Our customers shoot 6 × 6 film cameras with many lenses and carry a separate hood for each. We want one adjustable bellows lens shade that serves them all.

1. Volume is 3,000 a year. Factory cost is to be at most €70, with at most €45,000 for tooling.
2. It fits our existing adapter rings for lens bayonets 50, 60 and 70. Their spigot is 80.9 mm across and 4.3 mm long, with an 88 mm flange. A groove 2 mm wide and 2 mm deep runs round the spigot, centred 2.8 mm from the flange. A 3 mm index pin stands 2 mm proud of the flange, 42 mm below the lens axis.
3. From ring flange to front end, it adjusts from 40 mm or less to 80 mm or more. It has marks for three lens series, with 5, 5 and 6 settings; our optical staff will confirm the distances.
4. It moves with 12 N or less wherever the front is pushed, and keeps its setting with the camera pointing straight down.
5. The front opening is at least 88 mm square and stays parallel to the ring within 1 degree. No light leaks in, and the inside is matt black.
6. It takes our square masks, 113.5 × 0.5 mm and up to 50 g, centred on the lens within 1 mm.
7. Without tools it packs into a bag pocket of 155 × 140 × 55 mm.
8. It weighs at most 210 g without a ring, because it hangs on the lens.
9. Lens and camera reach 50 mm below the lens axis. Below that, the space is free for 85 mm behind the ring flange.
10. It survives a 30 N knock on the front's top edge, from ahead, above or the side, and 50 N against either end of travel.
11. It works outdoors in damp and dust.

**Design reasoning**

## What the brief turns into

The stroke must be at least 80 − 40 = 40 mm, yet the packed shade may be only 55 mm thick. The free space below the lens lets a slide run back under it. The hard loads come from the front's top edge, far above any such slide. With the slide 65.9 mm below the axis and a front 125 mm square, that lever is 65.9 + 62.5 = 128 mm. A 30 N knock there makes 3.85 N·m.

## Choices that set the layout

| Question | Taken | Alternative | Why it loses |
|---|---|---|---|
| Slide | one rail below | two rods beside the bellows | each rod sticks out behind when closed, so each needs its own folding joint and lock |
| Packing | rail folds up behind the rear frame | rigid rail | 55 mm of rail less a 30 mm guide leaves 25 mm of stroke |
| Holding the setting | sprung friction plugs | clamping knob | needs another hand at every change |
| Ring clamp | two slanted screws | three radial screws | one more knob to turn at every ring change |
| Rear frame | die casting | milling from solid | a 119.5 × 100 × 31.6 mm block weighs 1.02 kg, nearly all of it chips |
| Front frame | cut sheet | second die casting | another die to pay for, and a casting yields near the working stress |

## A slide pushed 128 mm off its line

A guide of length L with friction µ jams when the push is more than L/2µ away. The rear frame's foot therefore grows a nose over and under the rail, which makes the guide 30.4 mm long. On PTFE (µ about 0.08) the limit is 30.4/0.16 = 190 mm.

Two acetal plugs press on the rail's side ribs. Each stainless spring is 1 mm compressed at about 6.1 N/mm. With 0.2 at the plugs and 0.08 at the floor, drag is 12.2 × 0.28 = 3.4 N. The moving half weighs roughly 1.2 N, or 1.7 N with a 50 g mask, so it stays put when pointed down.

A push on the top bar needs about 2.4/(1 − 128/190) = 7.4 N, plus a little for weight. A push on one top corner also twists the rail sideways. The two friction shares then add up to (128 + 53)/190 = 0.95 of the push, so it would take more than 50 N and in practice the slide jams. A longer guide would cure this but add mass and closed length. A serrated foot at the rail helps the other hand but doesn't meet the need, so shielded stainless ball-bearing rollers must replace the linings before release: at µ 0.01 and 25 mm apart, a top corner needs 2.4/(1 − 181 × 0.02/25) = 2.8 N. Their room in the foot, strength in a knock, cost and grams have to be worked out, and the hold tested with a mask: the plugs alone give 12.2 × 0.2 = 2.4 N against 1.2 + 0.5 = 1.7 N.

Play is 0.1 mm in all, both at the ribs and at the spine.

## A rail that folds but stays stiff

The rail is two lengths of one extrusion, 36 × 5 mm with a central spine. The fixed track is 30.4 mm long, so with the bellows closed the whole guide stands on it and the hinge is free behind. The 63 mm folding rail then swings up 90° until its knuckle lies on the rear frame's neck.

A lock rod screws 4.5 mm into the track and pulls the end faces together. A knob torque of 0.12 N·m gives about 0.12/(0.2 × 0.0025) = 240 N. If someone holds the slide during a knock from ahead, the rod sees 3,850/6.2 = 620 N, or 183 MPa in its M2.5 thread. The track's side ribs lap over the rail's against twist. A side knock puts 3,850/15 = 257 N on one lap and about as much on the 2 mm hinge pin.

The rod is free after ten turns. A spring then holds it back inside the rail so that it cannot catch during unfolding.

## Holding the ring

The 81 mm bore centres the ring, and a notch takes its pin. Two M3 screws run inward and down at 45° into the groove. They keep the ring from coming out, and their drag pulls it down onto the lower side of the bore. At 0.07 N·m each screw pushes with about 117 N. Its 1.7 mm tip stands 2.7 mm out of its backing hole and bends at about 440 MPa, so the screw is hardened alloy steel. A 1.4 mm tip would bend at about 780 MPa. It would also have 0.3 mm of room each side in the groove and let the drawn-out front drop 95 × 0.3/44 = 0.65 mm, and all the play together could then just pass the 1 mm allowed for masks.

## Light path and masks

The bellows has eight pleats. Its wall measures about 129 mm along the folds against 85 mm at full stretch, so it is never taut. The front window is 98 mm square. Two spring holders press a mask against the front frame, and a step below sets its height.

## Pieces, materials and processes

Tooling money goes into one casting die, one extrusion die, a small mould, the bellows form and a centring jig. Flat pieces are laser cut, which needs no dies at 3,000 a year.

| Piece | Material | Process and what it asks |
|---|---|---|
| Rear frame | aluminium A380 | die cast, then bore and guide milled: 2° draft, cored neck and corners, machining stock |
| Folding rail, fixed track | aluminium 6061-T6 | extruded, milled, anodised: one section |
| Front frame | aluminium 7075-T6 | laser cut, tapped, painted |
| Mask holders | stainless spring steel 301 | laser cut and bent: radius over four thicknesses |
| Mask step, end frames, nameplate | aluminium 5052-H32 | laser cut |
| Strap | stainless steel 304 | laser cut |
| Clamp screws | 42CrMo4 | headed, rolled, hardened, nickel plated |
| Knobs | brass C360 | turned from straight-knurled rod, plated |
| Lock rod | stainless steel 303 | turned |
| Friction plugs | acetal | turned |
| Linings | PTFE | milled from sheet |
| Index cap | ABS | moulded, drafted along one pull |
| Bellows | coated cloth with resin strips | pleated on a form |
| Springs | stainless steel 304 | coiled |

Bought parts, all of stainless steel, are M3 and M1.6 pan-head screws, M3 set screws, the 2 × 8 mm hinge pin and its spring washer.

## Order of assembly

1. Glue the nameplate, index cap and rear end frame to the rear frame, and hook in the floor lining.
2. Pin the rail to the track with the washer between. Add the lock spring and rod.
3. Slide the rail in from the front and the roof linings from behind. Drop in plugs, springs and set screws.
4. Fit the strap, then press on the lock knob.
5. Fit the mask holders, centred by a jig, and the front end frame and bellows to the front frame.
6. Screw the front frame and mask step to the track, centred by a jig, and cement the bellows' small end.
7. Fit the clamp screws with their knobs.

## Check against the brief

The rollers required above are not yet in the model, which still has the PTFE linings.

| Need | Verdict |
|---|---|
| 1 Cost | not costed; served by the shared extrusion, cut sheet and single casting die. Pieces, assembly and tooling must be priced against €70 and €45,000 before release |
| 2 Rings | met: 81 mm bore, 4.5 mm deep, for the 80.9 × 4.3 mm spigot; tips reach about 2 mm in and clear the bore after seven turns. With 0.15 mm of room each side in the groove, their entry must be tried on all three rings |
| 3 Length | met: 35.9 mm closed over the front screw heads (at most 40), 95 mm drawn out to the front frame (at least 80); mark positions await the optical staff |
| 4 Sliding | missed at a top corner, where it all but jams; about 3.4 N at the rail and 7 to 9 N on the top bar, to be tested. Dirty linings (µ 0.12) would jam it on the top bar too |
| 5 Opening | met for size and angle: 98 mm square against 88; play allows 0.1/30.4 = 0.19° each way in the slide, and the tips' 0.15 mm of room in the groove up to 0.15/44 rad = 0.2° at the ring, together 0.39° of the 1° allowed. The cloth is matt black inside; its resin strips and the frames' paint and anodising must be specified matt black too. Light leaks to be tested with a lamp |
| 6 Masks | met only with a jig: the step sets the height, the holders leave about 0.2 mm each side. With the ring clamped 0.2° askew, the drawn-out front can drop 95 × 0.15/44 = 0.32 mm more. Adding the slide's play and the ring's 0.05 mm in its bore, play alone puts a mask at most 0.32 + 0.21 + 0.05 = 0.58 mm low and 0.2 + 0.26 + 0.05 = 0.51 mm aside, which is 0.77 mm off centre. The screws' room in their holes adds 0.1 mm of height at the step and, sideways, 0.2 mm at the holders and 65.9 × 0.1/15 = 0.44 mm at the front frame, which can tilt on its two screws: √(0.68² + 1.15²) = 1.34 mm, over the 1 mm allowed. So a jig must centre all three while their screws are tightened |
| 7 Packed | met: 137 × 125 × 49.9 mm in a pocket of 155 × 140 × 55 mm |
| 8 Mass | about 184 g of the 210 g allowed, by adding up the pieces without the rollers, to be weighed; the long guide and thick front frame cost grams |
| 9 Clearance | met for the slide, which stays at least 56.7 mm below the axis, clear of the 50 mm taken, and reaches back less than 75 mm of the free 85; only the clamp lugs and their knobs stand higher, up to 1.1 mm back beside the ring's flange, and their room must be checked on every lens |
| 10 Loads | 50 N at the stops to be tested: the M3 strap screws take 25 N each, or 25/5.03 = 5 MPa, but an outward pull at the rail puts 50 × 110/(2 × 44) = 62 N on each clamp tip, which then sees about 560 MPa. Knock to be tested: front frame about 150 MPa in its side bars and more at the corners, its top springing an estimated 15 mm; the clamp tips, near 470 MPa with a knock from above, are the weak spot |
| 11 Outdoors | to be tested; the metal pieces are coated, plated or stainless. The friction springs, strap and pan-head screws are stainless because oiled or blackened steel may rust; the springs press about a tenth less for it |

One assembly risk remains: the friction springs sit only 0.3 mm above solid. The set screws must stop flush, and threadlocker keeps them there.

design.py (build123d, millimetres) builds the pieces and their assembly, and ends with product, the parts list, where each made piece names the folder of its shop programs. Its other words: bodies: what moves as one, the first standing still; joins: how the copies of a body hold; joints: a tree, each at 0 in the pose drawn; after: joints that move first; holds_by: the pair that keeps a setting, or hand, or load; flexible: thin and springy; stops: copies that meet at the end of a range; springs: their two ends; order: each copy with the way it comes from, and how far; show: about six seconds of the product at work; stands: false if it is held, hung or bolted down; mounted: what a wall, door or bench holds; comes_out: pulls right out; slings: cloth or cord fast to two bodies; yearly: how many are made in a year; spec: the ratings, loads, sizes and flows of such a product.

FILE: design.py
"""Bellows lens shade for a 6 x 6 camera, drawn out. Pieces are drawn face on: X right, Y up, Z toward the lens."""
from math import cos, hypot, radians, sin, tan

from build123d import *


AXIS = 74.5  # optical axis above the feet
SPAN = 86  # rear plate to front frame
M3, M3_BLANK, M3_CLEAR, M3_CLOSE, M25, M16 = 3, 2.7, 3.4, 3.2, 2.5, 1.6
PITCH = {M3: 0.5, M25: 0.45}
KNURL, KNOB_EDGE = 0.35, 0.25

# Rear frame
DRAFT, CORE_DRAFT, ROOT_R, STOCK = 2, 3, 0.6, 0.3
REAR, REAR_CORNER, REAR_T, OPENING_D = 90, 7.5, 2, 79.5
SEAT_D, SEAT_H, SEAT_OUT = 81, 4.5, 89.6  # for the adapter rings of bayonets 50, 60 and 70
BOSS, BOSS_CORNER = 78, 6.6
NOTCH_W, NOTCH_END, NOTCH_DEPTH = 3.2, 44.2, 2.5  # takes the ring's index pin
LUG_H, LUG_TIP, LUG_SIDE = 5.6, (50.2, 5.2), 8
NECK_W, NECK_R, WEB_W = 30.6, 3, 42
LABEL, LABEL_T, LABEL_Y, RECESS = (26.4, 7.4), 0.38, 24.9, 0.5
FOOT_X, FOOT_H, FOOT_FRONT = (-24.8, 25.2), 17.5, 3.5
SHOULDER_X, SHOULDER_H = -21, 18.3
TEETH, TOOTH_H, FOOT_CORNER = 13, 0.5, 1.3
PAD_H, PAD_X = 5.2, 11  # the pads' faces are the pointers of the two scales on the spine
ARCH_TOP, ARCH_R = 18.7, 2
POCKET, POCKET_FLOOR, POCKET_WALL = (24, 7.5), 2, 2  # pockets core out the neck and the seat's corners

# Index cap
CAP_TIP, CAP_WALL, CAP_END, CAP_FACE, CAP_DRAFT = 12.3, 26, 28.9, 7, 0.5
CAP_LIP, CAP_LIP_TIP, CAP_RIB, CAP_PLAY, STRAP_PLAY = 1.5, 22.4, (11, 1.5), 0.2, 0.6

# Clamp screws
CLAMP_ANGLE, CLAMP_Z, LUG_SEAT = 45, 1.7, (46.9, 8.5)
HEAD_D, HEAD_L, HEAD_GAP, HEAD_TEETH = 6.8, 5.4, 1.7, 20
HEAD_HOLE = 2.65, 4
CLAMP_L, THREAD_L, RUN_OUT, TIP_D, TIP_CONE = 13.5, 7, 0.7, 1.7, 0.65
LUG_TAP, LUG_DRILL, TIP_GUIDE = 6.6, 7.4, 1.85  # beyond the thread a narrow hole backs the tip

# Guide: the foot's nose runs on over and under the rail and is the inner stop
RAIL_Z, RAIL_W, RAIL_T, SPINE_W = 8.6, 36, 5, 8.6
NOSE_W, NOSE_Y, NOSE_R, NOSE_END = 33, (1.2, 16.5), 2.5, 26
GUIDE_W, GUIDE_PLAY, GUIDE_STOCK = 39, 0.1, 0.85  # the play is in all, at the ribs and at the spine; the rail touches no metal
LINING, LINING_W, LINING_L, LINING_LEG = 1, 31.6, 30.4, 4
LIP_L, LIP_H, LIP_PLAY, REBATE_W = 1.2, 1.5, 0.2, 4
RAIL_TOP = RAIL_Z + RAIL_T / 2
FLOOR_Y, ROOF_Y, ARCH_W = RAIL_TOP - RAIL_T - LINING, RAIL_TOP + GUIDE_PLAY + LINING, SPINE_W + GUIDE_PLAY + 2 * LINING
REBATE_Y, GUIDE_MIDDLE = FLOOR_Y - LIP_H - LIP_PLAY + REBATE_W / 2, SEAT_H - LINING_L / 2

# Friction plugs: they go in after the rail, and a set screw loads each spring to 6 N
PLUG_X, PLUG_D, PLUG_L, PLUG_CHAMFER, PLUG_CLEAR = 13.3, 2.4, 3, 0.2, 2.6
SPRING_D, SPRING_WIRE, SPRING_COILS, SPRING_L, SPRING_FREE = 2.35, 0.4, 5, 3.5, 4.5
SET_L, SET_TAP = 3, 4.5
PLUG_TOP = RAIL_TOP + PLUG_L + SPRING_L + SET_L
PLUG_BOSS = PLUG_TOP - GUIDE_MIDDLE * tan(radians(DRAFT))  # at the parting; at the plug the drafted boss is flush with the set screw

# Rail: two lengths of one extrusion, drawn about the lock rod's axis with Z = 0 at their joint
RAIL_EDGE, RIB_X = 1.8, 15
SPINE_TOP, SLOT_W, SLOT_FLOOR, SLOT_END = 4.9, 2.4, 3, 1.2
RAIL_END = 7.4  # behind the rear plate
LEAD_IN, RAIL_WEB, TROUGH_X = 0.3, 1.5, 12
PIN_D, PIN_L, PIN_Y, KNUCKLE_R, KNUCKLE_GAP, KNUCKLE_L = 2, 8, 6.2, 3, 0.1, 7  # hinge
FORK_HOLE, TONGUE_HOLE = 1.98, 2.03  # reamed: the pin is fast in the fork and runs in the tongue
TONGUE_L, TONGUE_Y, FORK_W, FORK_L, WASHER = 5.3, 4, 3.9, 8, (2.2, 5, 0.5)
REST_L = 18.5  # folded, the back of the rail's long knuckle lies on the neck of the rear frame
LAP_L, LAP_PLAY = 2, 0.04  # the track's side ribs lap over the rail's and key the joint against twist
LAND, LAND_HOLE, CHANNEL_W, CHANNEL_END = 4, 2.7, 4.4, 6.6  # way of the lock rod
TAP_DEPTH, DRILL_DEPTH, COUNTERSINK = 8, 10, 2.8
TICK_W, TICK_DEPTH, SIDE_TICK = 0.3, 0.25, 1.4
TICKS_LEFT, TICKS_RIGHT, TICKS_SIDE = (2, 16, 23, 31, 39), (4, 18, 26, 33, 40), (6, 20, 24, 33, 38, 48)  # travel for each lens of three series
PIN_Z, TONGUE_X = KNUCKLE_R + KNUCKLE_GAP, (-FORK_W / 2, FORK_W / 2 - WASHER[2])
TRACK_L = NOSE_END + SEAT_H - KNUCKLE_GAP
JOINT = SPAN - TRACK_L
RAIL_L = JOINT + RAIL_END

# Strap and lock
STRAP, STRAP_R, STRAP_T = (40.4, 9.6), 3.5, 1.21
KNOB_D, KNOB_L, KNOB_TEETH = 9.2, 4.2, 34
COLLAR, KNOB_GAP, KNOB_HOLE = (5, 0.9), 0.4, (2.95, 3.8)
ROD_D, STEP_D, SHANK_D, ROD_THREAD, ENGAGED, LOCK_TRAVEL, ROD_CHAMFER = 4, 3.3, 3, 6, 4.5, 5.4, 0.35
RETURN_D, RETURN_WIRE, RETURN_COILS, RETURN_L, RETURN_FREE = 4.1, 0.3, 8, 5, 14  # the lock spring holds the freed rod back with 0.6 N
ROD_L = ENGAGED + RAIL_L + STRAP_T + KNOB_GAP + KNOB_HOLE[1]
SHOULDERS = ENGAGED + LAND, ENGAGED + LAND + RETURN_L, ENGAGED + RAIL_L - LOCK_TRAVEL

# Front frame and mask holders
FRONT, FRONT_CORNER, FRONT_T, WINDOW, WINDOW_R = 125, 9.8, 2.28, 98, 6
HOLDER_X, HOLDER_PITCH = 60.3, 40
TAB_W, TAB_R = 39, 6  # front foot
MASK, STEP_T, STEP_EDGE, STEP_R = 113.5, 0.76, 5, 3  # for square masks 0.5 thick
HOLDER_L, HOLDER_T, HOLDER_R, HOLDER_EDGE, HOLDER_CLEAR, HOLDER_CORNER = 90, 0.38, 1.6, 2, 2, 1
HOLDER_LEGS, HOLDER_BENDS = (4, 0.8, 6), (30, -30)  # the channel's lip stands 0.9 off the frame
FINGER_W, FINGER_SLIT, FINGER_ROOT, FINGER_LEGS, FINGER_BENDS = 3, 0.8, 20, (1, 20.1, 3), (-2.5, 27.5)
FINGER_FREE = 3
HOLDER_HOLES = [(side * HOLDER_X, row * HOLDER_PITCH) for side in (-1, 1) for row in (-1, 0, 1)]
FOOT_HOLES = [(side * RIB_X, RAIL_Z - AXIS) for side in (-1, 1)]

# Bellows: one ply of coated cloth, with 64 strips of stiffening resin stencilled on its matt inside
PLEATS, FOLD, CREASE = 8, 6.2, 0.5
CONE_FRONT, CONE_REAR = 115.5, 86.5  # over the ridges
CLOTH, STIFFENER, HINGE_W, SOFT_CORNER = 0.25, 0.15, 1.4, 3  # between the strips the bare cloth is the hinge
END_T, END_FRONT, END_REAR, END_CORNER, REAR_WINDOW = 0.46, 117, 87.5, 6.5, 68.5
FRONT_WINDOW = 101
BELLOWS_Y = REAR_T + END_T
BELLOWS_L = SPAN - END_T - BELLOWS_Y
SLANT, WALL = hypot(1, 2 * PLEATS * FOLD / BELLOWS_L), CLOTH + STIFFENER
MOUTHS = [size - 2 * (FOLD + WALL * SLANT) for size in (CONE_FRONT, CONE_REAR)]


def cut_square(size, corner):
    with BuildSketch() as square:
        Rectangle(size, size)
        chamfer(square.vertices(), corner)
    return square.sketch


def span(x0, x1, y0, y1, radius=0):
    """A rectangle between two x and two y."""
    with BuildSketch() as shape, Locations(((x0 + x1) / 2, (y0 + y1) / 2)):
        Rectangle(x1 - x0, y1 - y0)
        if radius:
            fillet(shape.vertices(), radius)
    return shape.sketch


def near(sketch, *points):
    """The corner nearest to each point."""
    return [sketch.vertices().sort_by_distance((*point, 0))[0] for point in points]


def drafted(sketch, height, angle=DRAFT, pull=Vector(0, 0, 1)):
    """The sketch drawn along the pull; it narrows on the way, or widens if the angle is negative."""
    solids = []
    for face in sketch.faces():
        solid = Solid.extrude(face, pull * height)
        walls = [wall for wall in solid.faces() if abs(wall.normal_at().dot(pull)) < 0.5]
        solids.append(solid.draft(walls, Plane(face.center(), z_dir=pull * height), angle))
    return solids


def serrations(x, side):
    """The points of a serrated end, from the bottom up."""
    return [(x - side * TOOTH_H * (1 - k % 2), FOOT_H * k / (2 * TEETH)) for k in range(2 * TEETH + 1)]


def knurl_outline(diameter, teeth):
    """The section of straight-knurled rod."""
    tooth = (diameter / 2 - KNURL, 0), (diameter / 2, 0.4), (diameter / 2, 0.6)
    polar = [(radius, radians(360 * (k + part) / teeth)) for k in range(teeth) for radius, part in tooth]
    return [(radius * cos(angle), radius * sin(angle)) for radius, angle in polar]


def blind_hole(plane, diameter, depth):
    """A drilled hole with its point, into the plane."""
    radius = diameter / 2
    with BuildPart() as hole:
        with BuildSketch(Plane.XZ):
            Polygon((0, 0), (0, -depth - radius * tan(radians(31))), (radius, -depth), (radius, 0), align=None)
        revolve()
    return plane * hole.part


def tapped_hole(plane, size, tapped, drilled):
    with BuildPart() as hole:
        add(blind_hole(plane, size - PITCH[size], drilled))
        with BuildSketch(plane):
            Circle(size / 2)
        extrude(amount=-tapped)
    return hole.part


def clamp_plane(side):
    """On a lug's slanted face, Z out along the clamp screw."""
    way = (side * cos(radians(CLAMP_ANGLE)), sin(radians(CLAMP_ANGLE)), 0)
    return Plane((side * LUG_SEAT[0], AXIS + LUG_SEAT[1], CLAMP_Z), x_dir=(0, 0, 1), z_dir=way)


def plug_plane(side):
    """On top of the nose, where a friction plug goes in."""
    return Plane((side * PLUG_X, PLUG_TOP, GUIDE_MIDDLE), z_dir=(0, 1, 0))


def guide_outline(stock=0):
    """The slot for the rail and its linings, and the arch for the spine."""
    with BuildSketch() as guide:
        with Locations((0, (FLOOR_Y + ROOF_Y) / 2)):
            SlotOverall(GUIDE_W - 2 * stock, ROOF_Y - FLOOR_Y - 2 * stock)
        add(span(stock - ARCH_W / 2, ARCH_W / 2 - stock, RAIL_Z, ARCH_TOP - stock / 2, ARCH_R))
    return guide.sketch


def pocket_cores():
    with BuildSketch() as pockets:
        with Locations((0, AXIS)):
            add(cut_square(BOSS - 2 * POCKET_WALL, BOSS_CORNER - POCKET_WALL / 2))
            Circle(SEAT_D / 2 + POCKET_WALL, mode=Mode.SUBTRACT)
        fillet(pockets.vertices(), 1.2)
        with Locations((0, LABEL_Y)):
            RectangleRounded(*POCKET, 1.5)
    with BuildPart() as cores:
        add(drafted(Pos(0, 0, -REAR_T) * pockets.sketch, REAR_T + POCKET_FLOOR, CORE_DRAFT))
        fillet(cores.edges().group_by(Axis.Z)[-1], ROOT_R)
    return cores.part


def rear_casting():
    """The rear frame as it leaves the die, which parts at Z = 0."""
    x, y = LUG_TIP[0], AXIS + LUG_TIP[1]
    with BuildSketch() as lugs:
        Polygon((x, y), (x - LUG_SIDE, y + LUG_SIDE), (x - LUG_SIDE, y - LUG_SIDE), align=None)
        fillet(near(lugs, (x, y)), 0.8)
        mirror(about=Plane.YZ)
    with BuildSketch() as lug_tops:
        add(lugs.sketch)
        with Locations((0, AXIS)):
            Circle(SEAT_OUT / 2 - 0.4, mode=Mode.SUBTRACT)
    grip = [*serrations(FOOT_X[0], -1)[:1:-1], (FOOT_X[0] + TOOTH_H + FOOT_CORNER, 0)]
    with BuildSketch() as foot:
        Polygon(*grip, (FOOT_X[1], 0), (FOOT_X[1], SHOULDER_H), (SHOULDER_X, SHOULDER_H), (SHOULDER_X, FOOT_H), align=None)
    with BuildSketch() as pads:
        Polygon(*grip, (-PAD_X, 0), (-PAD_X, RAIL_Z), (PAD_X, RAIL_Z), (PAD_X, FOOT_H), align=None)
    with BuildSketch() as plate:
        add(Pos(0, AXIS) * cut_square(REAR, REAR_CORNER))
        fillet(plate.vertices(), 1)
        add([span(-WEB_W / 2, WEB_W / 2, FOOT_H, AXIS), lugs.sketch])
        fillet(near(plate, *[(side * WEB_W / 2, AXIS - REAR / 2) for side in (-1, 1)]), 2)
    with BuildSketch() as seat:
        with Locations((0, AXIS)):
            Circle(SEAT_OUT / 2)
            add(cut_square(BOSS, BOSS_CORNER))
        add([foot.sketch, span(-NECK_W / 2, NECK_W / 2, FOOT_H, AXIS)])
        fillet(near(seat, *[(side * NECK_W / 2, y) for side in (-1, 1) for y in (SHOULDER_H, AXIS - SEAT_D / 2)]), NECK_R)
    with BuildSketch() as nose:
        add(span(-NOSE_W / 2, NOSE_W / 2, *NOSE_Y, NOSE_R))
    with BuildSketch() as bosses:
        add([nose.sketch, span(2 * PLUG_X - NOSE_W / 2, NOSE_W / 2, RAIL_Z, PLUG_BOSS, 1)])
        fillet(near(bosses, (2 * PLUG_X - NOSE_W / 2, NOSE_Y[1])), 1)
        mirror(about=Plane.YZ)
    with BuildSketch(Plane.XY.offset(SEAT_H - NOTCH_DEPTH)) as notch:
        add(span(-NOTCH_W / 2, NOTCH_W / 2, AXIS - NOTCH_END, AXIS, 1))

    with BuildPart() as blend:  # where seat and neck stand on the plate
        add(drafted(seat.sketch, SEAT_H))
        extrude(span(-REAR, REAR, -1, 2 * AXIS), -1)
        root = blend.faces().filter_by_position(Axis.Z, -0.1, 0.1)[0].inner_wires()[0]
        fillet(root.edges().filter_by_position(Axis.Y, SHOULDER_H - 0.1, 2 * AXIS), ROOT_R)
        add(drafted(plate.sketch, 1), mode=Mode.INTERSECT)
    with BuildPart() as casting:
        add(blend.part)
        for outline, height in ((seat, SEAT_H), (lug_tops, LUG_H), (pads, PAD_H), (plate, -REAR_T), (foot, -FOOT_FRONT), (nose, -NOSE_END)):
            add(drafted(outline.sketch, height))
        foot_front = casting.faces().filter_by_position(Axis.Z, -FOOT_FRONT - 0.1, -FOOT_FRONT + 0.1)[0]
        fillet(foot_front.inner_wires().edges(), ROOT_R)
        add(drafted(bosses.sketch, GUIDE_MIDDLE + PLUG_X - NOSE_W / 2))
        for height in (NOSE_END, -NOSE_END):
            add(drafted(guide_outline(GUIDE_STOCK), height, -CORE_DRAFT / 2), mode=Mode.SUBTRACT)
        with BuildSketch(Plane.XY.offset(SEAT_H - LINING_L + LIP_L + LIP_PLAY)):  # room for the floor lining's front lip
            add(span(-NOSE_W, NOSE_W, 0, RAIL_Z))
        extrude(amount=-NOSE_END, mode=Mode.SUBTRACT)
        for diameter, height in ((SEAT_D - 3 * STOCK, SEAT_H), (OPENING_D, -REAR_T)):
            add(drafted(Pos(0, AXIS) * Face(Wire.make_circle(diameter / 2)), height, -CORE_DRAFT), mode=Mode.SUBTRACT)
        add([*drafted(notch.sketch, NOTCH_DEPTH, -CORE_DRAFT), pocket_cores()], mode=Mode.SUBTRACT)
        with BuildSketch(Plane.XY.offset(SEAT_H)), Locations((0, LABEL_Y)):
            RectangleRounded(LABEL[0] + 0.4, LABEL[1] + 0.4, 1.2)
        extrude(amount=-RECESS, mode=Mode.SUBTRACT)
    return casting.part


def make_rear_frame():
    with BuildPart() as frame:
        add(rear_casting())
        with BuildSketch(), Locations((0, AXIS)):
            Circle(SEAT_D / 2)
        extrude(amount=SEAT_H, mode=Mode.SUBTRACT)
        extrude(guide_outline(), NOSE_END, both=True, mode=Mode.SUBTRACT)
        with BuildSketch(Plane.XY.offset(SEAT_H - LIP_L)), Locations((0, REBATE_Y)):
            SlotCenterToCenter(LINING_W, REBATE_W)
        extrude(amount=PAD_H, mode=Mode.SUBTRACT)
        for side in (-1, 1):
            lug = clamp_plane(side).offset(1)
            add([tapped_hole(lug, M3, LUG_TAP + 1, LUG_DRILL + 1), blind_hole(lug, TIP_GUIDE, CLAMP_L)], mode=Mode.SUBTRACT)
            add(tapped_hole(plug_plane(side).offset(1), M3, SET_TAP + 1, PLUG_TOP - RAIL_TOP + 1), mode=Mode.SUBTRACT)
    return frame.part


def make_floor_lining():  # its lips hook over both ends of the guide's floor, and the rail keeps it down
    with BuildPart() as lining:
        Box(LINING_W, LINING_L, LINING + LIP_H, align=(Align.CENTER, Align.CENTER, Align.MIN))
        with BuildSketch(Plane.XY.offset(LINING)):
            Rectangle(LINING_W, LINING_L - 2 * LIP_L)
        extrude(amount=LIP_H, mode=Mode.SUBTRACT)
    return lining.part


def make_roof_lining():  # it runs on a side rib and, with its leg, on the spine; a friction plug pins it
    inner = ARCH_W / 2 - LINING
    with BuildPart() as lining:
        with BuildSketch(Plane.XZ):
            add([span(inner, LINING_W / 2, 0, LINING), span(inner, ARCH_W / 2, 0, LINING_LEG)])
        extrude(amount=LINING_L / 2, both=True)
        with Locations((PLUG_X, 0)):
            Hole(PLUG_CLEAR / 2)
    return lining.part


def make_nameplate():
    with BuildPart() as plate:
        with BuildSketch():
            RectangleRounded(*LABEL, 1)
        extrude(amount=LABEL_T)
    return plate.part


def make_index_cap():
    """Glued over the foot's right end; its face is the pointer of the side scale. The mould parts at the end wall."""
    front, pull = -FOOT_FRONT - CAP_PLAY - CAP_LIP, Vector(1, 0, 0)
    face, lip = span(0, FOOT_H, SEAT_H, CAP_FACE), span(0, FOOT_H, front, front + CAP_LIP)
    rib = span((FOOT_H - CAP_RIB[0]) / 2, (FOOT_H + CAP_RIB[0]) / 2, 0, CAP_RIB[1])
    notch_x, notch_y = (size / 2 + STRAP_PLAY for size in STRAP)
    with BuildPart() as cap:
        with BuildSketch(Plane.XY.offset(front)):
            Polygon((CAP_WALL, FOOT_H), (CAP_WALL, 0), *serrations(CAP_END, 1), align=None)
        extrude(amount=CAP_FACE - front)
        for outline, tip in ((face, CAP_TIP), (lip, CAP_LIP_TIP), (rib, FOOT_X[1])):
            add(drafted(Plane.YZ.offset(CAP_WALL) * outline, tip - CAP_WALL, CAP_DRAFT, pull))
        fillet(cap.edges().sort_by_distance((CAP_TIP, FOOT_H, (SEAT_H + CAP_FACE) / 2))[0], 1.2)
        with BuildSketch(Plane.XY.offset(SEAT_H - 1)) as notch, Locations((0, RAIL_Z)):  # round the strap's end
            Trapezoid(2 * notch_y + 2 * notch_x * tan(radians(CAP_DRAFT)), notch_x, 90 - CAP_DRAFT, rotation=-90, align=(Align.CENTER, Align.MIN))
            fillet(notch.vertices().group_by(Axis.X)[-1], STRAP_R + STRAP_PLAY)
        extrude(amount=CAP_FACE, mode=Mode.SUBTRACT)
    return cap.part


def make_clamp_screw():  # of heat-treated steel, as the ring bends its thin tip
    with BuildPart() as screw:
        with BuildSketch(Plane.XZ) as profile:
            Polygon((0, HEAD_HOLE[1]), (0, -CLAMP_L), (TIP_D / 2, -CLAMP_L), (TIP_D / 2, -THREAD_L - TIP_CONE), (M3 / 2, -THREAD_L),
                    (M3 / 2, -RUN_OUT), (M3_BLANK / 2, -RUN_OUT), (M3_BLANK / 2, HEAD_HOLE[1]), align=None)
            chamfer(near(profile, (M3_BLANK / 2, HEAD_HOLE[1]), (TIP_D / 2, -CLAMP_L)), KNURL)
        revolve()
    return screw.part


def knurled_knob(diameter, length, teeth, hole, collar=None):
    """Pressed onto a knurled shank, until that meets the floor of its hole."""
    low = collar[1] if collar else 0
    with BuildPart() as knob:
        with BuildSketch(Plane.XZ) as profile:
            add(span(0, diameter / 2, low, low + length))
            chamfer(profile.vertices().group_by(Axis.X)[-1], KNOB_EDGE)
            if collar:
                add(span(0, collar[0] / 2, 0, low))
            add(span(0, hole[0] / 2, 0, hole[1]), mode=Mode.SUBTRACT)
        revolve()
        with BuildSketch():
            Polygon(*knurl_outline(diameter, teeth), align=None)
        extrude(amount=low + length, mode=Mode.INTERSECT)
    return knob.part


def make_clamp_knob():
    return knurled_knob(HEAD_D, HEAD_L, HEAD_TEETH, HEAD_HOLE)

def rail_section(stock=0):
    """The extrusion's outline: web, spine and two side ribs. The ribs' tops and the spine's sides are milled."""
    low, web, top, half, spine = -RAIL_T / 2, RAIL_WEB - RAIL_T / 2, RAIL_T / 2, RAIL_W / 2, SPINE_W / 2
    right = [(half - RAIL_EDGE, low), (half, low + RAIL_EDGE), (half, top - RAIL_EDGE), (half - RAIL_EDGE - stock, top + stock), (TROUGH_X, top + stock),
             (TROUGH_X, web + ROOT_R), (TROUGH_X - ROOT_R, web), (spine + ROOT_R, web), (spine + stock, web + ROOT_R - stock), (spine + stock, PIN_Y + KNUCKLE_R)]
    return right + [(-x, y) for x, y in right[::-1]]

def rail_length(length, knuckle, way):
    """A length of rail from the joint, its spine cut down behind the knuckle and both side ribs tapped at the far end."""
    with BuildPart() as rail:
        with BuildSketch():
            Polygon(*rail_section(), align=None)
        extrude(amount=way * length)
        chamfer(rail.edges().filter_by(Axis.X).sort_by_distance((0, -RAIL_T, 0))[0], LEAD_IN)
        with BuildSketch(Plane.XY.offset(way * knuckle)):
            add(span(-SPINE_W, SPINE_W, SPINE_TOP, 2 * PIN_Y))
        extrude(amount=way * length, mode=Mode.SUBTRACT)
        for x in (-RIB_X, RIB_X):
            add(tapped_hole(Plane((x, 0, way * length), z_dir=(0, 0, way)), M3, TAP_DEPTH, DRILL_DEPTH), mode=Mode.SUBTRACT)
    return rail.part


HINGE = Location((0, PIN_Y, PIN_Z), (0, 90, 0))


def tick_z(travel, pointer):
    return JOINT + pointer - travel


def make_folding_rail():
    spine = Plane((0, SPINE_TOP, 0), x_dir=(0, 0, 1), z_dir=(-1, 0, 0))
    bevel = Plane((RAIL_W / 2 - RAIL_EDGE, RAIL_T / 2, 0), x_dir=(0, 0, 1), z_dir=(-1, 1, 0))
    with BuildPart() as rail:
        add(rail_length(RAIL_L, REST_L, 1))
        with BuildSketch(Plane.YZ), Locations((PIN_Y, PIN_Z)):
            Rectangle(PIN_Y, PIN_Y, align=(Align.MIN, Align.MAX))
            Circle(KNUCKLE_R, mode=Mode.SUBTRACT)
        extrude(amount=SPINE_W, both=True, mode=Mode.SUBTRACT)
        with BuildSketch():
            add(span(TROUGH_X - 1, RAIL_W, -LAP_PLAY, RAIL_T))
            mirror(about=Plane.YZ)
        extrude(amount=LAP_L + KNUCKLE_GAP, mode=Mode.SUBTRACT)
        with BuildSketch(Plane.ZX.offset(SLOT_FLOOR)):
            RectangleRounded(2 * FORK_L, FORK_W, SLOT_W / 2)
            with Locations(((REST_L + RAIL_L) / 2, 0)):
                SlotOverall(RAIL_L - REST_L - 2 * SLOT_END, SLOT_W)
        extrude(amount=2 * PIN_Y, mode=Mode.SUBTRACT)
        with BuildSketch(Plane.ZX.offset(CHANNEL_W / 2)):  # a cross slot leaves a flat seat for the rod's shoulder and spring
            add(span(LAND, RAIL_L, -CHANNEL_W / 2, CHANNEL_W / 2))
            with Locations((LAND + SLOT_W / 2, 0)):
                SlotOverall(CHANNEL_END, SLOT_W, rotation=90)
        extrude(amount=-RAIL_T, mode=Mode.SUBTRACT)
        Hole(LAND_HOLE / 2, LAND + 2)
        with Locations(HINGE):
            Hole(FORK_HOLE / 2, SPINE_W)
        for plane, ticks, pointer, length in ((spine, TICKS_LEFT, PAD_H, RAIL_T), (spine, TICKS_RIGHT, PAD_H, -RAIL_T), (bevel, TICKS_SIDE, CAP_FACE, -SIDE_TICK * 2**0.5)):
            with BuildSketch(plane), Locations([(tick_z(travel, pointer), 0) for travel in ticks]):
                Polygon((-TICK_W / 2, 0), (0, -TICK_DEPTH), (TICK_W / 2, 0), align=None)
            extrude(amount=length, mode=Mode.SUBTRACT)
    return rail.part


def make_fixed_track():  # the rear frame parks on it while the rail is folded
    with BuildPart() as track:
        add(rail_length(TRACK_L, KNUCKLE_L, -1))
        extrude(span(*TONGUE_X, TONGUE_Y, PIN_Y + KNUCKLE_R), TONGUE_L)
        with BuildSketch():
            Polygon(*rail_section(), align=None)
            add(span(TROUGH_X - 1, RAIL_W, 0, RAIL_T), mode=Mode.INTERSECT)
            mirror(about=Plane.YZ)
        extrude(amount=LAP_L, dir=(0, 0, 1))
        add([tapped_hole(Plane.XY, M25, TAP_DEPTH, DRILL_DEPTH), blind_hole(Plane.XY.offset(1), COUNTERSINK, 1)], mode=Mode.SUBTRACT)
        with Locations(HINGE):
            Hole(TONGUE_HOLE / 2, SPINE_W)
    return track.part


def make_strap():
    with BuildPart() as strap:
        with BuildSketch():
            RectangleRounded(*STRAP, STRAP_R)
            with GridLocations(RIB_X, 0, 3, 1):
                Circle(M3_CLEAR / 2, mode=Mode.SUBTRACT)
        extrude(amount=STRAP_T)
    return strap.part


def make_lock_rod():  # it screws into the track; its shoulders draw the rail tight, seat the spring and stop on the strap
    with BuildPart() as rod:
        with BuildSketch(Plane.XZ) as profile:
            for diameter, start, end in zip((M25, STEP_D, ROD_D, SHANK_D), (0, *SHOULDERS), (*SHOULDERS, ROD_L)):
                add(span(0, diameter / 2, start, end))
            chamfer(near(profile, (M25 / 2, 0), (SHANK_D / 2, ROD_L)), ROD_CHAMFER)
        revolve()
    return rod.part


def make_lock_knob():
    return knurled_knob(KNOB_D, KNOB_L, KNOB_TEETH, KNOB_HOLE, COLLAR)


def make_friction_plug():
    with BuildPart() as plug:
        with BuildSketch():
            Circle(PLUG_D / 2)
        extrude(amount=PLUG_L)
        chamfer(plug.edges().sort_by(Axis.Z)[0], PLUG_CHAMFER)
    return plug.part


def ring(bore, outside, length):
    with BuildPart() as tube:
        with BuildSketch():
            Circle(outside / 2)
            Circle(bore / 2, mode=Mode.SUBTRACT)
        extrude(amount=length)
    return tube.part


def make_friction_spring():
    return ring(SPRING_D - 2 * SPRING_WIRE, SPRING_D, SPRING_L)


def make_lock_spring():
    return ring(RETURN_D - 2 * RETURN_WIRE, RETURN_D, RETURN_L)


def make_front_frame():
    with BuildPart() as frame:
        with BuildSketch() as outline:
            add(cut_square(FRONT, FRONT_CORNER))
            fillet(outline.vertices(), 1.5)
            add(span(-TAB_W / 2, TAB_W / 2, -AXIS, 0, TAB_R))
            fillet(near(outline, *[(side * TAB_W / 2, -FRONT / 2) for side in (-1, 1)]), 2)
            RectangleRounded(WINDOW, WINDOW, WINDOW_R, mode=Mode.SUBTRACT)
            for holes, diameter in ((HOLDER_HOLES, M16), (FOOT_HOLES, M3_CLOSE)):
                with Locations(holes):
                    Circle(diameter / 2, mode=Mode.SUBTRACT)
        extrude(amount=FRONT_T)
    return frame.part


def bent_strip(start, legs, bends):
    """The section of the holder's strip from a point on its middle line, and the point where it ends."""
    with BuildSketch() as strip:
        with BuildLine():
            path = Line(start, (start[0] + legs[0], start[1]))
            for angle, leg in zip(bends, legs[1:]):
                bend = JernArc(path @ 1, path % 1, HOLDER_R + HOLDER_T / 2, angle)
                path = Line(bend @ 1, bend @ 1 + (bend % 1) * leg)
        trace(line_width=HOLDER_T)
    return strip.sketch, path @ 1


def holder_outline(edge):
    """The holder without its fingers, as far as the lip's edge."""
    return span(-HOLDER_EDGE, edge - FINGER_W - FINGER_SLIT, -HOLDER_L / 2, HOLDER_L / 2, HOLDER_CORNER) + span(0, edge, -FINGER_ROOT, FINGER_ROOT)


def make_mask_holder():  # a mask slides down under the lip, whose two sprung fingers have flared tips
    channel, lip = bent_strip((-HOLDER_EDGE, HOLDER_T / 2), HOLDER_LEGS, HOLDER_BENDS)
    with BuildPart() as finger:
        with BuildSketch(Plane.YZ.offset(lip.X)):
            add(bent_strip((FINGER_ROOT, lip.Y), FINGER_LEGS, FINGER_BENDS)[0])
        extrude(amount=FINGER_W, dir=(-1, 0, 0))
        fillet([edge for edge in finger.faces().sort_by(Axis.Y)[-1].edges() if edge.length < FINGER_W / 2], HOLDER_CORNER)
        mirror(about=Plane.XZ)
    with BuildPart() as holder:
        extrude(Plane.XZ * channel, HOLDER_L / 2, both=True)
        extrude(holder_outline(lip.X), HOLDER_L, both=True, mode=Mode.INTERSECT)
        add(finger.part)
        with GridLocations(0, HOLDER_PITCH, 1, 3):
            Hole(HOLDER_CLEAR / 2)
    return holder.part


def make_mask_step():  # under the track screws' heads; a mask stands on it, centred on the lens
    with BuildPart() as step:
        with BuildSketch():
            add(span(-TAB_W / 2, TAB_W / 2, RAIL_Z - AXIS - STEP_EDGE, -MASK / 2, STEP_R))
            with Locations(FOOT_HOLES):
                Circle(M3_CLOSE / 2, mode=Mode.SUBTRACT)
        extrude(amount=STEP_T)
    return step.part


def end_frame(size, window):
    with BuildPart() as frame:
        with BuildSketch():
            add(cut_square(size, END_CORNER))
            fillet(vertices(), 1)
            RectangleRounded(window, window, 1, mode=Mode.SUBTRACT)
        extrude(amount=END_T)
    return frame.part


def make_rear_end_frame():
    return end_frame(END_REAR, REAR_WINDOW)


def make_front_end_frame():
    return end_frame(END_FRONT, FRONT_WINDOW)


def folds(depth, phase=0):
    """Half width, half height and Z of each fold, so deep in the wall. Ridges of the sides meet valleys of top and bottom, which folds the corners."""
    rows = []
    for k in range(2 * PLEATS + 1):
        part, valley = k / (2 * PLEATS), (k + phase) % 2
        half = (CONE_FRONT + (CONE_REAR - CONE_FRONT) * part) / 2 - depth * SLANT
        rows.append((half - FOLD * valley, half - FOLD * (1 - valley), WALL + (BELLOWS_L - 2 * WALL) * part))
    return rows


def pleated(depth):
    """The pleated cone, large end down."""
    with BuildPart() as cone:
        for x, y, z in folds(depth):
            with BuildSketch(Plane.XY.offset(z)) as fold:
                Rectangle(2 * x, 2 * y)
                chamfer(fold.vertices(), CREASE + (WALL - depth) * SLANT)
        loft(ruled=True)
    return cone.part


def strips(phase):
    """The plane, the width from fold to fold and the outline of each stiff strip of one wall."""
    rows = folds(CLOTH / 2, phase)
    for (x0, y0, z0), (x1, y1, z1) in zip(rows, rows[1:]):
        run = Vector(x1 - x0, 0, z1 - z0)
        half = [(HINGE_W / 2, y0 - SOFT_CORNER), (run.length - HINGE_W / 2, y1 - SOFT_CORNER)]
        yield Plane((x0, 0, z0), x_dir=run, z_dir=run.cross(Vector(0, 1, 0))), run.length, [*((x, -y) for x, y in half), *half[::-1]]


def make_bellows():
    with BuildPart() as bellows:
        add(pleated(0))
        add(pleated(CLOTH), mode=Mode.SUBTRACT)
        for wall in range(4):
            for plane, _, outline in strips(wall % 2):
                with BuildSketch(Rot(0, 0, 90 * wall) * plane.location):
                    Polygon(*outline, align=None)
        extrude(amount=CLOTH / 2 + STIFFENER)
        for size, mouth, z in zip((CONE_FRONT, CONE_REAR), MOUTHS, (0, BELLOWS_L - WALL)):  # flat margins for the cement
            with BuildSketch(Plane.XY.offset(z)):
                add(cut_square(size, FOLD))
                Rectangle(mouth, mouth, mode=Mode.SUBTRACT)
            extrude(amount=WALL)
    return bellows.part


def make_pan_screw(diameter, length, head_d, head_h):  # ISO 7045
    with BuildPart() as screw:
        with BuildSketch(Plane.XZ) as profile:
            add([span(0, diameter / 2, -length, 0), span(0, head_d / 2, 0, head_h)])
            fillet(near(profile, (head_d / 2, head_h)), 0.55 * head_h)
            chamfer(near(profile, (diameter / 2, -length)), 0.12 * diameter)
        revolve()
        for plane in (Plane.XZ, Plane.YZ):  # cross recess
            with BuildSketch(plane):
                Polygon((-0.28 * head_d, head_h), (-0.08 * head_d, 0.3 * head_h), (0.08 * head_d, 0.3 * head_h), (0.28 * head_d, head_h), align=None)
            extrude(amount=0.07 * head_d, both=True, mode=Mode.SUBTRACT)
    return screw.part


def make_set_screw():  # ISO 4026
    with BuildPart() as screw:
        Cylinder(M3 / 2, SET_L, align=(Align.CENTER, Align.CENTER, Align.MAX))
        chamfer(screw.edges().sort_by(Axis.Z)[0], 0.35)
        with BuildSketch():
            RegularPolygon(0.75, 6, major_radius=False)
        extrude(amount=-1.2, mode=Mode.SUBTRACT)
    return screw.part


def make_hinge_pin():  # ISO 2338
    with BuildPart() as pin:
        Cylinder(PIN_D / 2, PIN_L, align=(Align.CENTER, Align.CENTER, Align.MIN))
        chamfer(pin.edges().filter_by(GeomType.CIRCLE), 0.2)
    return pin.part


def make_hinge_washer():  # DIN 137; it presses the tongue against one cheek, which lines up the spine and keeps the rail folded
    return ring(*WASHER)


def facing(y, z=0):
    """The place of a piece that is drawn face on."""
    return Location((0, y, z), (90, 0, 0))


if __name__ == "__main__":
    rear, rail, front = facing(0), facing(JOINT, RAIL_Z), facing(SPAN + FRONT_T, AXIS)
    ahead, strap_face = Rot(0, 180, 0), rail * Pos(0, 0, RAIL_L + STRAP_T)
    clamps = [rear * clamp_plane(side).offset(HEAD_GAP).location for side in (-1, 1)]
    clamp_screw, clamp_knob = make_clamp_screw(), make_clamp_knob()
    plug, spring, holder, roof_lining = make_friction_plug(), make_friction_spring(), make_mask_holder(), make_roof_lining()
    rail_screw, holder_screw, set_screw = make_pan_screw(M3, 8, 5.6, 2.4), make_pan_screw(M16, 2.5, 3.2, 1.3), make_set_screw()
    assembly = Compound(children=[
        front * make_front_frame(),  # Front frame-1
        *[front * Rot(0, 0, turn) * Pos(HOLDER_X, 0) * ahead * holder for turn in (180, 0)],  # Mask holder
        *[front * Pos(x, y, -HOLDER_T) * ahead * holder_screw for x, y in HOLDER_HOLES],  # Holder screw
        front * ahead * make_mask_step(),  # Mask step-1
        rail * make_fixed_track(),  # Fixed track-1
        *[front * Pos(x, y, -STEP_T) * ahead * rail_screw for x, y in FOOT_HOLES],  # Track screw
        rail * make_folding_rail(),  # Folding rail-1
        rail * HINGE * Pos(0, 0, -PIN_L / 2) * make_hinge_pin(),  # Hinge pin-1
        rail * HINGE * Pos(0, 0, TONGUE_X[1]) * make_hinge_washer(),  # Hinge washer-1
        rail * Pos(0, 0, RAIL_L) * make_strap(),  # Strap-1
        *[strap_face * Pos(x, 0) * Rot(0, 0, 30) * rail_screw for x in (-RIB_X, RIB_X)],  # Strap screw
        rail * Pos(0, 0, -ENGAGED) * make_lock_rod(),  # Lock rod-1
        rail * Pos(0, 0, LAND) * make_lock_spring(),  # Lock spring-1
        strap_face * Pos(0, 0, KNOB_GAP) * make_lock_knob(),  # Lock knob-1
        facing(SPAN, AXIS) * make_front_end_frame(),  # Front end frame-1
        facing(SPAN - END_T, AXIS) * make_bellows(),  # Bellows-1
        facing(BELLOWS_Y, AXIS) * make_rear_end_frame(),  # Rear end frame-1
        rear * make_rear_frame(),  # Rear frame-1
        rear * make_index_cap(),  # Index cap-1
        rear * Pos(0, LABEL_Y, SEAT_H - RECESS) * make_nameplate(),  # Nameplate-1
        *[place * clamp_screw for place in clamps],  # Clamp screw
        *[place * clamp_knob for place in clamps],  # Clamp knob
        Pos(0, -GUIDE_MIDDLE, FLOOR_Y + LINING) * ahead * make_floor_lining(),  # Floor lining-1
        *[Pos(0, -GUIDE_MIDDLE, ROOF_Y - LINING) * Rot(0, 0, turn) * roof_lining for turn in (180, 0)],  # Roof lining
        *[Pos(x, -GUIDE_MIDDLE, RAIL_TOP) * plug for x in (-PLUG_X, PLUG_X)],  # Friction plug
        *[Pos(x, -GUIDE_MIDDLE, RAIL_TOP + PLUG_L) * spring for x in (-PLUG_X, PLUG_X)],  # Friction spring
        *[Pos(x, -GUIDE_MIDDLE, PLUG_TOP) * set_screw for x in (-PLUG_X, PLUG_X)],  # Friction screw
    ])

CLAMPS = [(facing(0) * clamp_plane(side).location).z_axis for side in (-1, 1)]
DRAWN_OUT, CLOSED, UNLOCKED = PAD_H - RAIL_END, SPAN - NOSE_END, round(360 * LOCK_TRAVEL / PITCH[M25])
HOLDER_SCREWS = [f"Holder screw-{k + 1}" for k in range(len(HOLDER_HOLES))]
BRAKE = [[f"Friction {name}-{k}" for k in (1, 2)] for name in ("plug", "spring", "screw")]
BLACK = "#26272b"


def thread(male, size, start, end):
    return {"male": male, "d": size, "pitch": PITCH[size], "from": start, "to": end}


product = {
    "name": "Bellows lens shade",
    "yearly": 3000,
    "pieces": {
        "Rear frame": {"folder": "rear_frame", "material": "aluminium A380", "finish": f"{BLACK} paint",
                       "threads": [thread(False, M3, face(side).origin, face(side).offset(-depth).origin) for face, depth in ((clamp_plane, LUG_TAP), (plug_plane, SET_TAP)) for side in (-1, 1)]},
        "Index cap": {"folder": "index_cap", "material": "ABS", "finish": f"{BLACK} plastic"},
        "Nameplate": {"folder": "nameplate", "material": "aluminium 5052-H32", "finish": "#2c2f39 paint"},
        "Clamp screw": {"folder": "clamp_screw", "material": "alloy steel 42CrMo4", "finish": "nickel", "threads": [thread(True, M3, (0, 0, -RUN_OUT), (0, 0, -THREAD_L))]},
        "Clamp knob": {"folder": "clamp_knob", "material": "brass C360", "finish": "nickel"},
        "Floor lining": {"folder": "floor_lining", "material": "PTFE", "finish": "black plastic"},
        "Roof lining": {"folder": "roof_lining", "material": "PTFE", "finish": "black plastic"},
        "Friction plug": {"folder": "friction_plug", "material": "acetal (POM)", "finish": "black plastic"},
        "Friction spring": {"folder": "friction_spring", "material": "stainless steel 304", "finish": "stainless steel"},
        "Folding rail": {"folder": "folding_rail", "material": "aluminium 6061-T6", "finish": "black anodised"},
        "Fixed track": {"folder": "fixed_track", "material": "aluminium 6061-T6", "finish": "black anodised", "threads": [thread(False, M25, (0, 0, 0), (0, 0, -TAP_DEPTH))]},
        "Strap": {"folder": "strap", "material": "stainless steel 304", "finish": "stainless steel"},
        "Lock rod": {"folder": "lock_rod", "material": "stainless steel 303", "finish": "stainless steel", "threads": [thread(True, M25, (0, 0, 0), (0, 0, ROD_THREAD))]},
        "Lock spring": {"folder": "lock_spring", "material": "stainless steel 304", "finish": "stainless steel"},
        "Lock knob": {"folder": "lock_knob", "material": "brass C360", "finish": "nickel"},
        "Front frame": {"folder": "front_frame", "material": "aluminium 7075-T6", "finish": f"{BLACK} paint"},  # its thin bars take the knocks
        "Mask holder": {"folder": "mask_holder", "material": "stainless spring steel 301", "finish": f"{BLACK} paint", "flexible": True},
        "Mask step": {"folder": "mask_step", "material": "aluminium 5052-H32", "finish": "black anodised"},
        "Bellows": {"folder": "bellows", "material": "fabric", "finish": "#34363a plastic", "inside": "black fabric"},  # vinyl-coated outside
        "Rear end frame": {"folder": "rear_end_frame", "material": "aluminium 5052-H32", "finish": "black anodised"},
        "Front end frame": {"folder": "front_end_frame", "material": "aluminium 5052-H32", "finish": "black anodised"},
        # Strap, track, holder and friction screws are set with threadlocker.
        "Strap screw": {"bought": "ISO7045 M3x8", "finish": "stainless steel"},
        "Track screw": {"bought": "ISO7045 M3x8", "finish": "stainless steel"},
        "Holder screw": {"bought": "ISO7045 M1.6x2.5", "finish": "stainless steel"},
        "Friction screw": {"bought": "ISO4026 M3x3", "finish": "stainless steel"},
        "Hinge pin": {"bought": "ISO2338 2x8", "finish": "stainless steel"},
        "Hinge washer": {"bought": "DIN137 M2", "finish": "stainless steel"},
    },
    "bodies": {
        # The plugs are free in their holes, and the bellows belongs to both frames
        "rear": ["Rear frame-1", "Bellows-1", "Rear end frame-1", "Index cap-1", "Nameplate-1", "Floor lining-1", "Roof lining-1", "Roof lining-2", *sum(BRAKE, [])],
        "front": ["Front frame-1", "Front end frame-1", "Fixed track-1", "Track screw-1", "Track screw-2", "Mask step-1", "Mask holder-1", "Mask holder-2", *HOLDER_SCREWS],
        "rail": ["Folding rail-1", "Hinge pin-1", "Hinge washer-1", "Lock spring-1", "Strap-1", "Strap screw-1", "Strap screw-2"],
        "lock": ["Lock rod-1", "Lock knob-1"],
        "left clamp": ["Clamp screw-1", "Clamp knob-1"],
        "right clamp": ["Clamp screw-2", "Clamp knob-2"],
    },
    "joins": [
        ["Nameplate-1", "Rear frame-1", "glue"], ["Index cap-1", "Rear frame-1", "glue"],
        ["Rear end frame-1", "Rear frame-1", "glue"], ["Bellows-1", "Rear end frame-1", "glue"],
        ["Front end frame-1", "Front frame-1", "glue"], ["Bellows-1", "Front end frame-1", "glue"],
        ["Hinge pin-1", "Folding rail-1", "press"], ["Lock knob-1", "Lock rod-1", "press"],
        ["Clamp knob-1", "Clamp screw-1", "press"], ["Clamp knob-2", "Clamp screw-2", "press"],
    ],
    "slings": [["Bellows-1", "rear", "front"]],  # the stiffened pleats concertina and are never taut
    "springs": [{"copy": "Lock spring-1", "from": ["rail", [0, JOINT - LAND, RAIL_Z]], "to": ["lock", [0, JOINT - LAND - RETURN_L, RAIL_Z]]}],

    "joints": [
        {"name": "close", "type": "slide", "on": "rear", "moves": "front", "at": [0, 0, RAIL_Z], "axis": [0, -1, 0], "range": [DRAWN_OUT, CLOSED],
         "holds_by": ["Friction plug-1", "Folding rail-1"]},  # both plugs press, and near closed they run on the fixed track
        {"name": "fold", "type": "hinge", "on": "front", "moves": "rail", "at": [0, JOINT - PIN_Z, RAIL_Z + PIN_Y], "axis": [-1, 0, 0], "range": [0, 90],
         "after": {"close": CLOSED, "unlock": UNLOCKED}, "holds_by": ["Hinge washer-1", "Fixed track-1"]},
        # The rod rides in the rail but its thread is in the track; it is free after ten turns and its spring lifts it the rest
        {"name": "unlock", "type": "screw", "on": "rail", "moves": "lock", "at": [0, 0, RAIL_Z], "axis": [0, -1, 0], "pitch": PITCH[M25], "range": [0, UNLOCKED]},
        *[{"name": name, "type": "screw", "on": "rear", "moves": name, "at": axis.position, "axis": axis.direction, "pitch": PITCH[M3],
           "range": [-2 * 360, 12 * 360], "comes_out": True} for name, axis in zip(("left clamp", "right clamp"), CLAMPS)],
    ],
    "stops": [
        {"joint": "close", "at": DRAWN_OUT, "between": ["Rear frame-1", "Strap-1"]},
        {"joint": "close", "at": CLOSED, "between": ["Rear frame-1", "Front frame-1"]},
        {"joint": "fold", "at": 0, "between": ["Folding rail-1", "Fixed track-1"]},
        {"joint": "fold", "at": 90, "between": ["Folding rail-1", "Rear frame-1"]},
        {"joint": "unlock", "at": 0, "between": ["Lock rod-1", "Folding rail-1"]},
        {"joint": "unlock", "at": UNLOCKED, "between": ["Lock rod-1", "Strap-1"]},
    ],
    "order": [
        {"put": ["Rear frame-1"]},
        {"put": ["Nameplate-1"], "from": [0, -1, 0], "travel": 10},
        {"put": ["Index cap-1"], "from": [1, 0, 0], "travel": 20},
        {"put": ["Rear end frame-1"], "from": [0, 1, 0], "travel": 30},
        {"put": ["Floor lining-1"], "path": [[0, 0, 2], [0, -40, 0]]},
        {"group": "rail", "steps": [
            {"put": ["Fixed track-1"]},
            {"put": ["Folding rail-1"], "from": [0, -1, 0], "travel": 15},
            {"put": ["Hinge washer-1"], "from": [0, 0, 1], "travel": 10},
            {"put": ["Hinge pin-1"], "from": [1, 0, 0], "travel": 30},
            {"put": ["Lock spring-1"], "from": [0, 0, -1], "travel": 10},
            {"put": ["Lock rod-1"], "from": [0, -1, 0], "travel": 75},
        ]},
        {"put": ["@rail"], "from": [0, 1, 0], "travel": 45},
        {"put": ["Roof lining-1", "Roof lining-2"], "from": [0, -1, 0], "travel": 45},
        *[{"put": pair, "from": [0, 0, 1], "travel": 15} for pair in BRAKE],
        {"put": ["Strap-1"], "from": [0, -1, 0], "travel": 12},
        {"put": ["Strap screw-1", "Strap screw-2"], "from": [0, -1, 0], "travel": 15},
        {"put": ["Lock knob-1"], "from": [0, -1, 0], "travel": 10},
        {"group": "front", "steps": [
            {"put": ["Front frame-1"]},
            {"put": ["Mask holder-1", "Mask holder-2"], "from": [0, 1, 0], "travel": 10},
            {"put": HOLDER_SCREWS, "from": [0, 1, 0], "travel": 10},
            {"put": ["Front end frame-1"], "from": [0, -1, 0], "travel": 20},
            {"put": ["Bellows-1"], "from": [0, -1, 0], "travel": 30},
        ]},
        {"put": ["@front"], "from": [0, 1, 0], "travel": 90},
        {"put": ["Mask step-1"], "from": [0, 1, 0], "travel": 10},
        {"put": ["Track screw-1", "Track screw-2"], "from": [0, 1, 0], "travel": 15},
        *[step for k, axis in enumerate(CLAMPS, 1) for step in (
            {"group": f"clamp {k}", "steps": [{"put": [f"Clamp screw-{k}"]}, {"put": [f"Clamp knob-{k}"], "from": axis.direction, "travel": 10}]},
            {"put": [f"@clamp {k}"], "from": axis.direction, "travel": 20})],
    ],
    "show": [
        {"move": {"left clamp": 7 * 360, "right clamp": 7 * 360}, "seconds": 0.9},
        {"move": {"left clamp": 0, "right clamp": 0}, "seconds": 0.9},
        {"move": {"close": TICKS_LEFT[-1]}, "seconds": 1.8},
        {"move": {"close": TICKS_LEFT[1]}, "seconds": 1.2},
        {"move": {"close": 0}, "seconds": 1.2},
    ],
    # Put down, it stands only while drawn out. In use it hangs on the lens by an adapter ring, whose groove the screws' tips clamp
    "stands": False, "mounted": ["Rear frame-1"],
    # Loads: a knock on the front frame, a hand against the stops, and fingers on the knobs.
    "spec": {"size": [FRONT, None, AXIS + FRONT / 2], "grams": 163, "loads": [
        *[{"on": "Front frame-1", "newtons": 30, "way": way, "at": [0, SPAN, AXIS + FRONT / 2]} for way in ([0, 0, -1], [1, 0, 0], [0, -1, 0])],
        {"joint": "fold", "newtons": 30}, {"joint": "close", "newtons": 50},
        {"joint": "unlock", "newton_metres": 0.12}, {"joint": "left clamp", "newton_metres": 0.07}]},
}
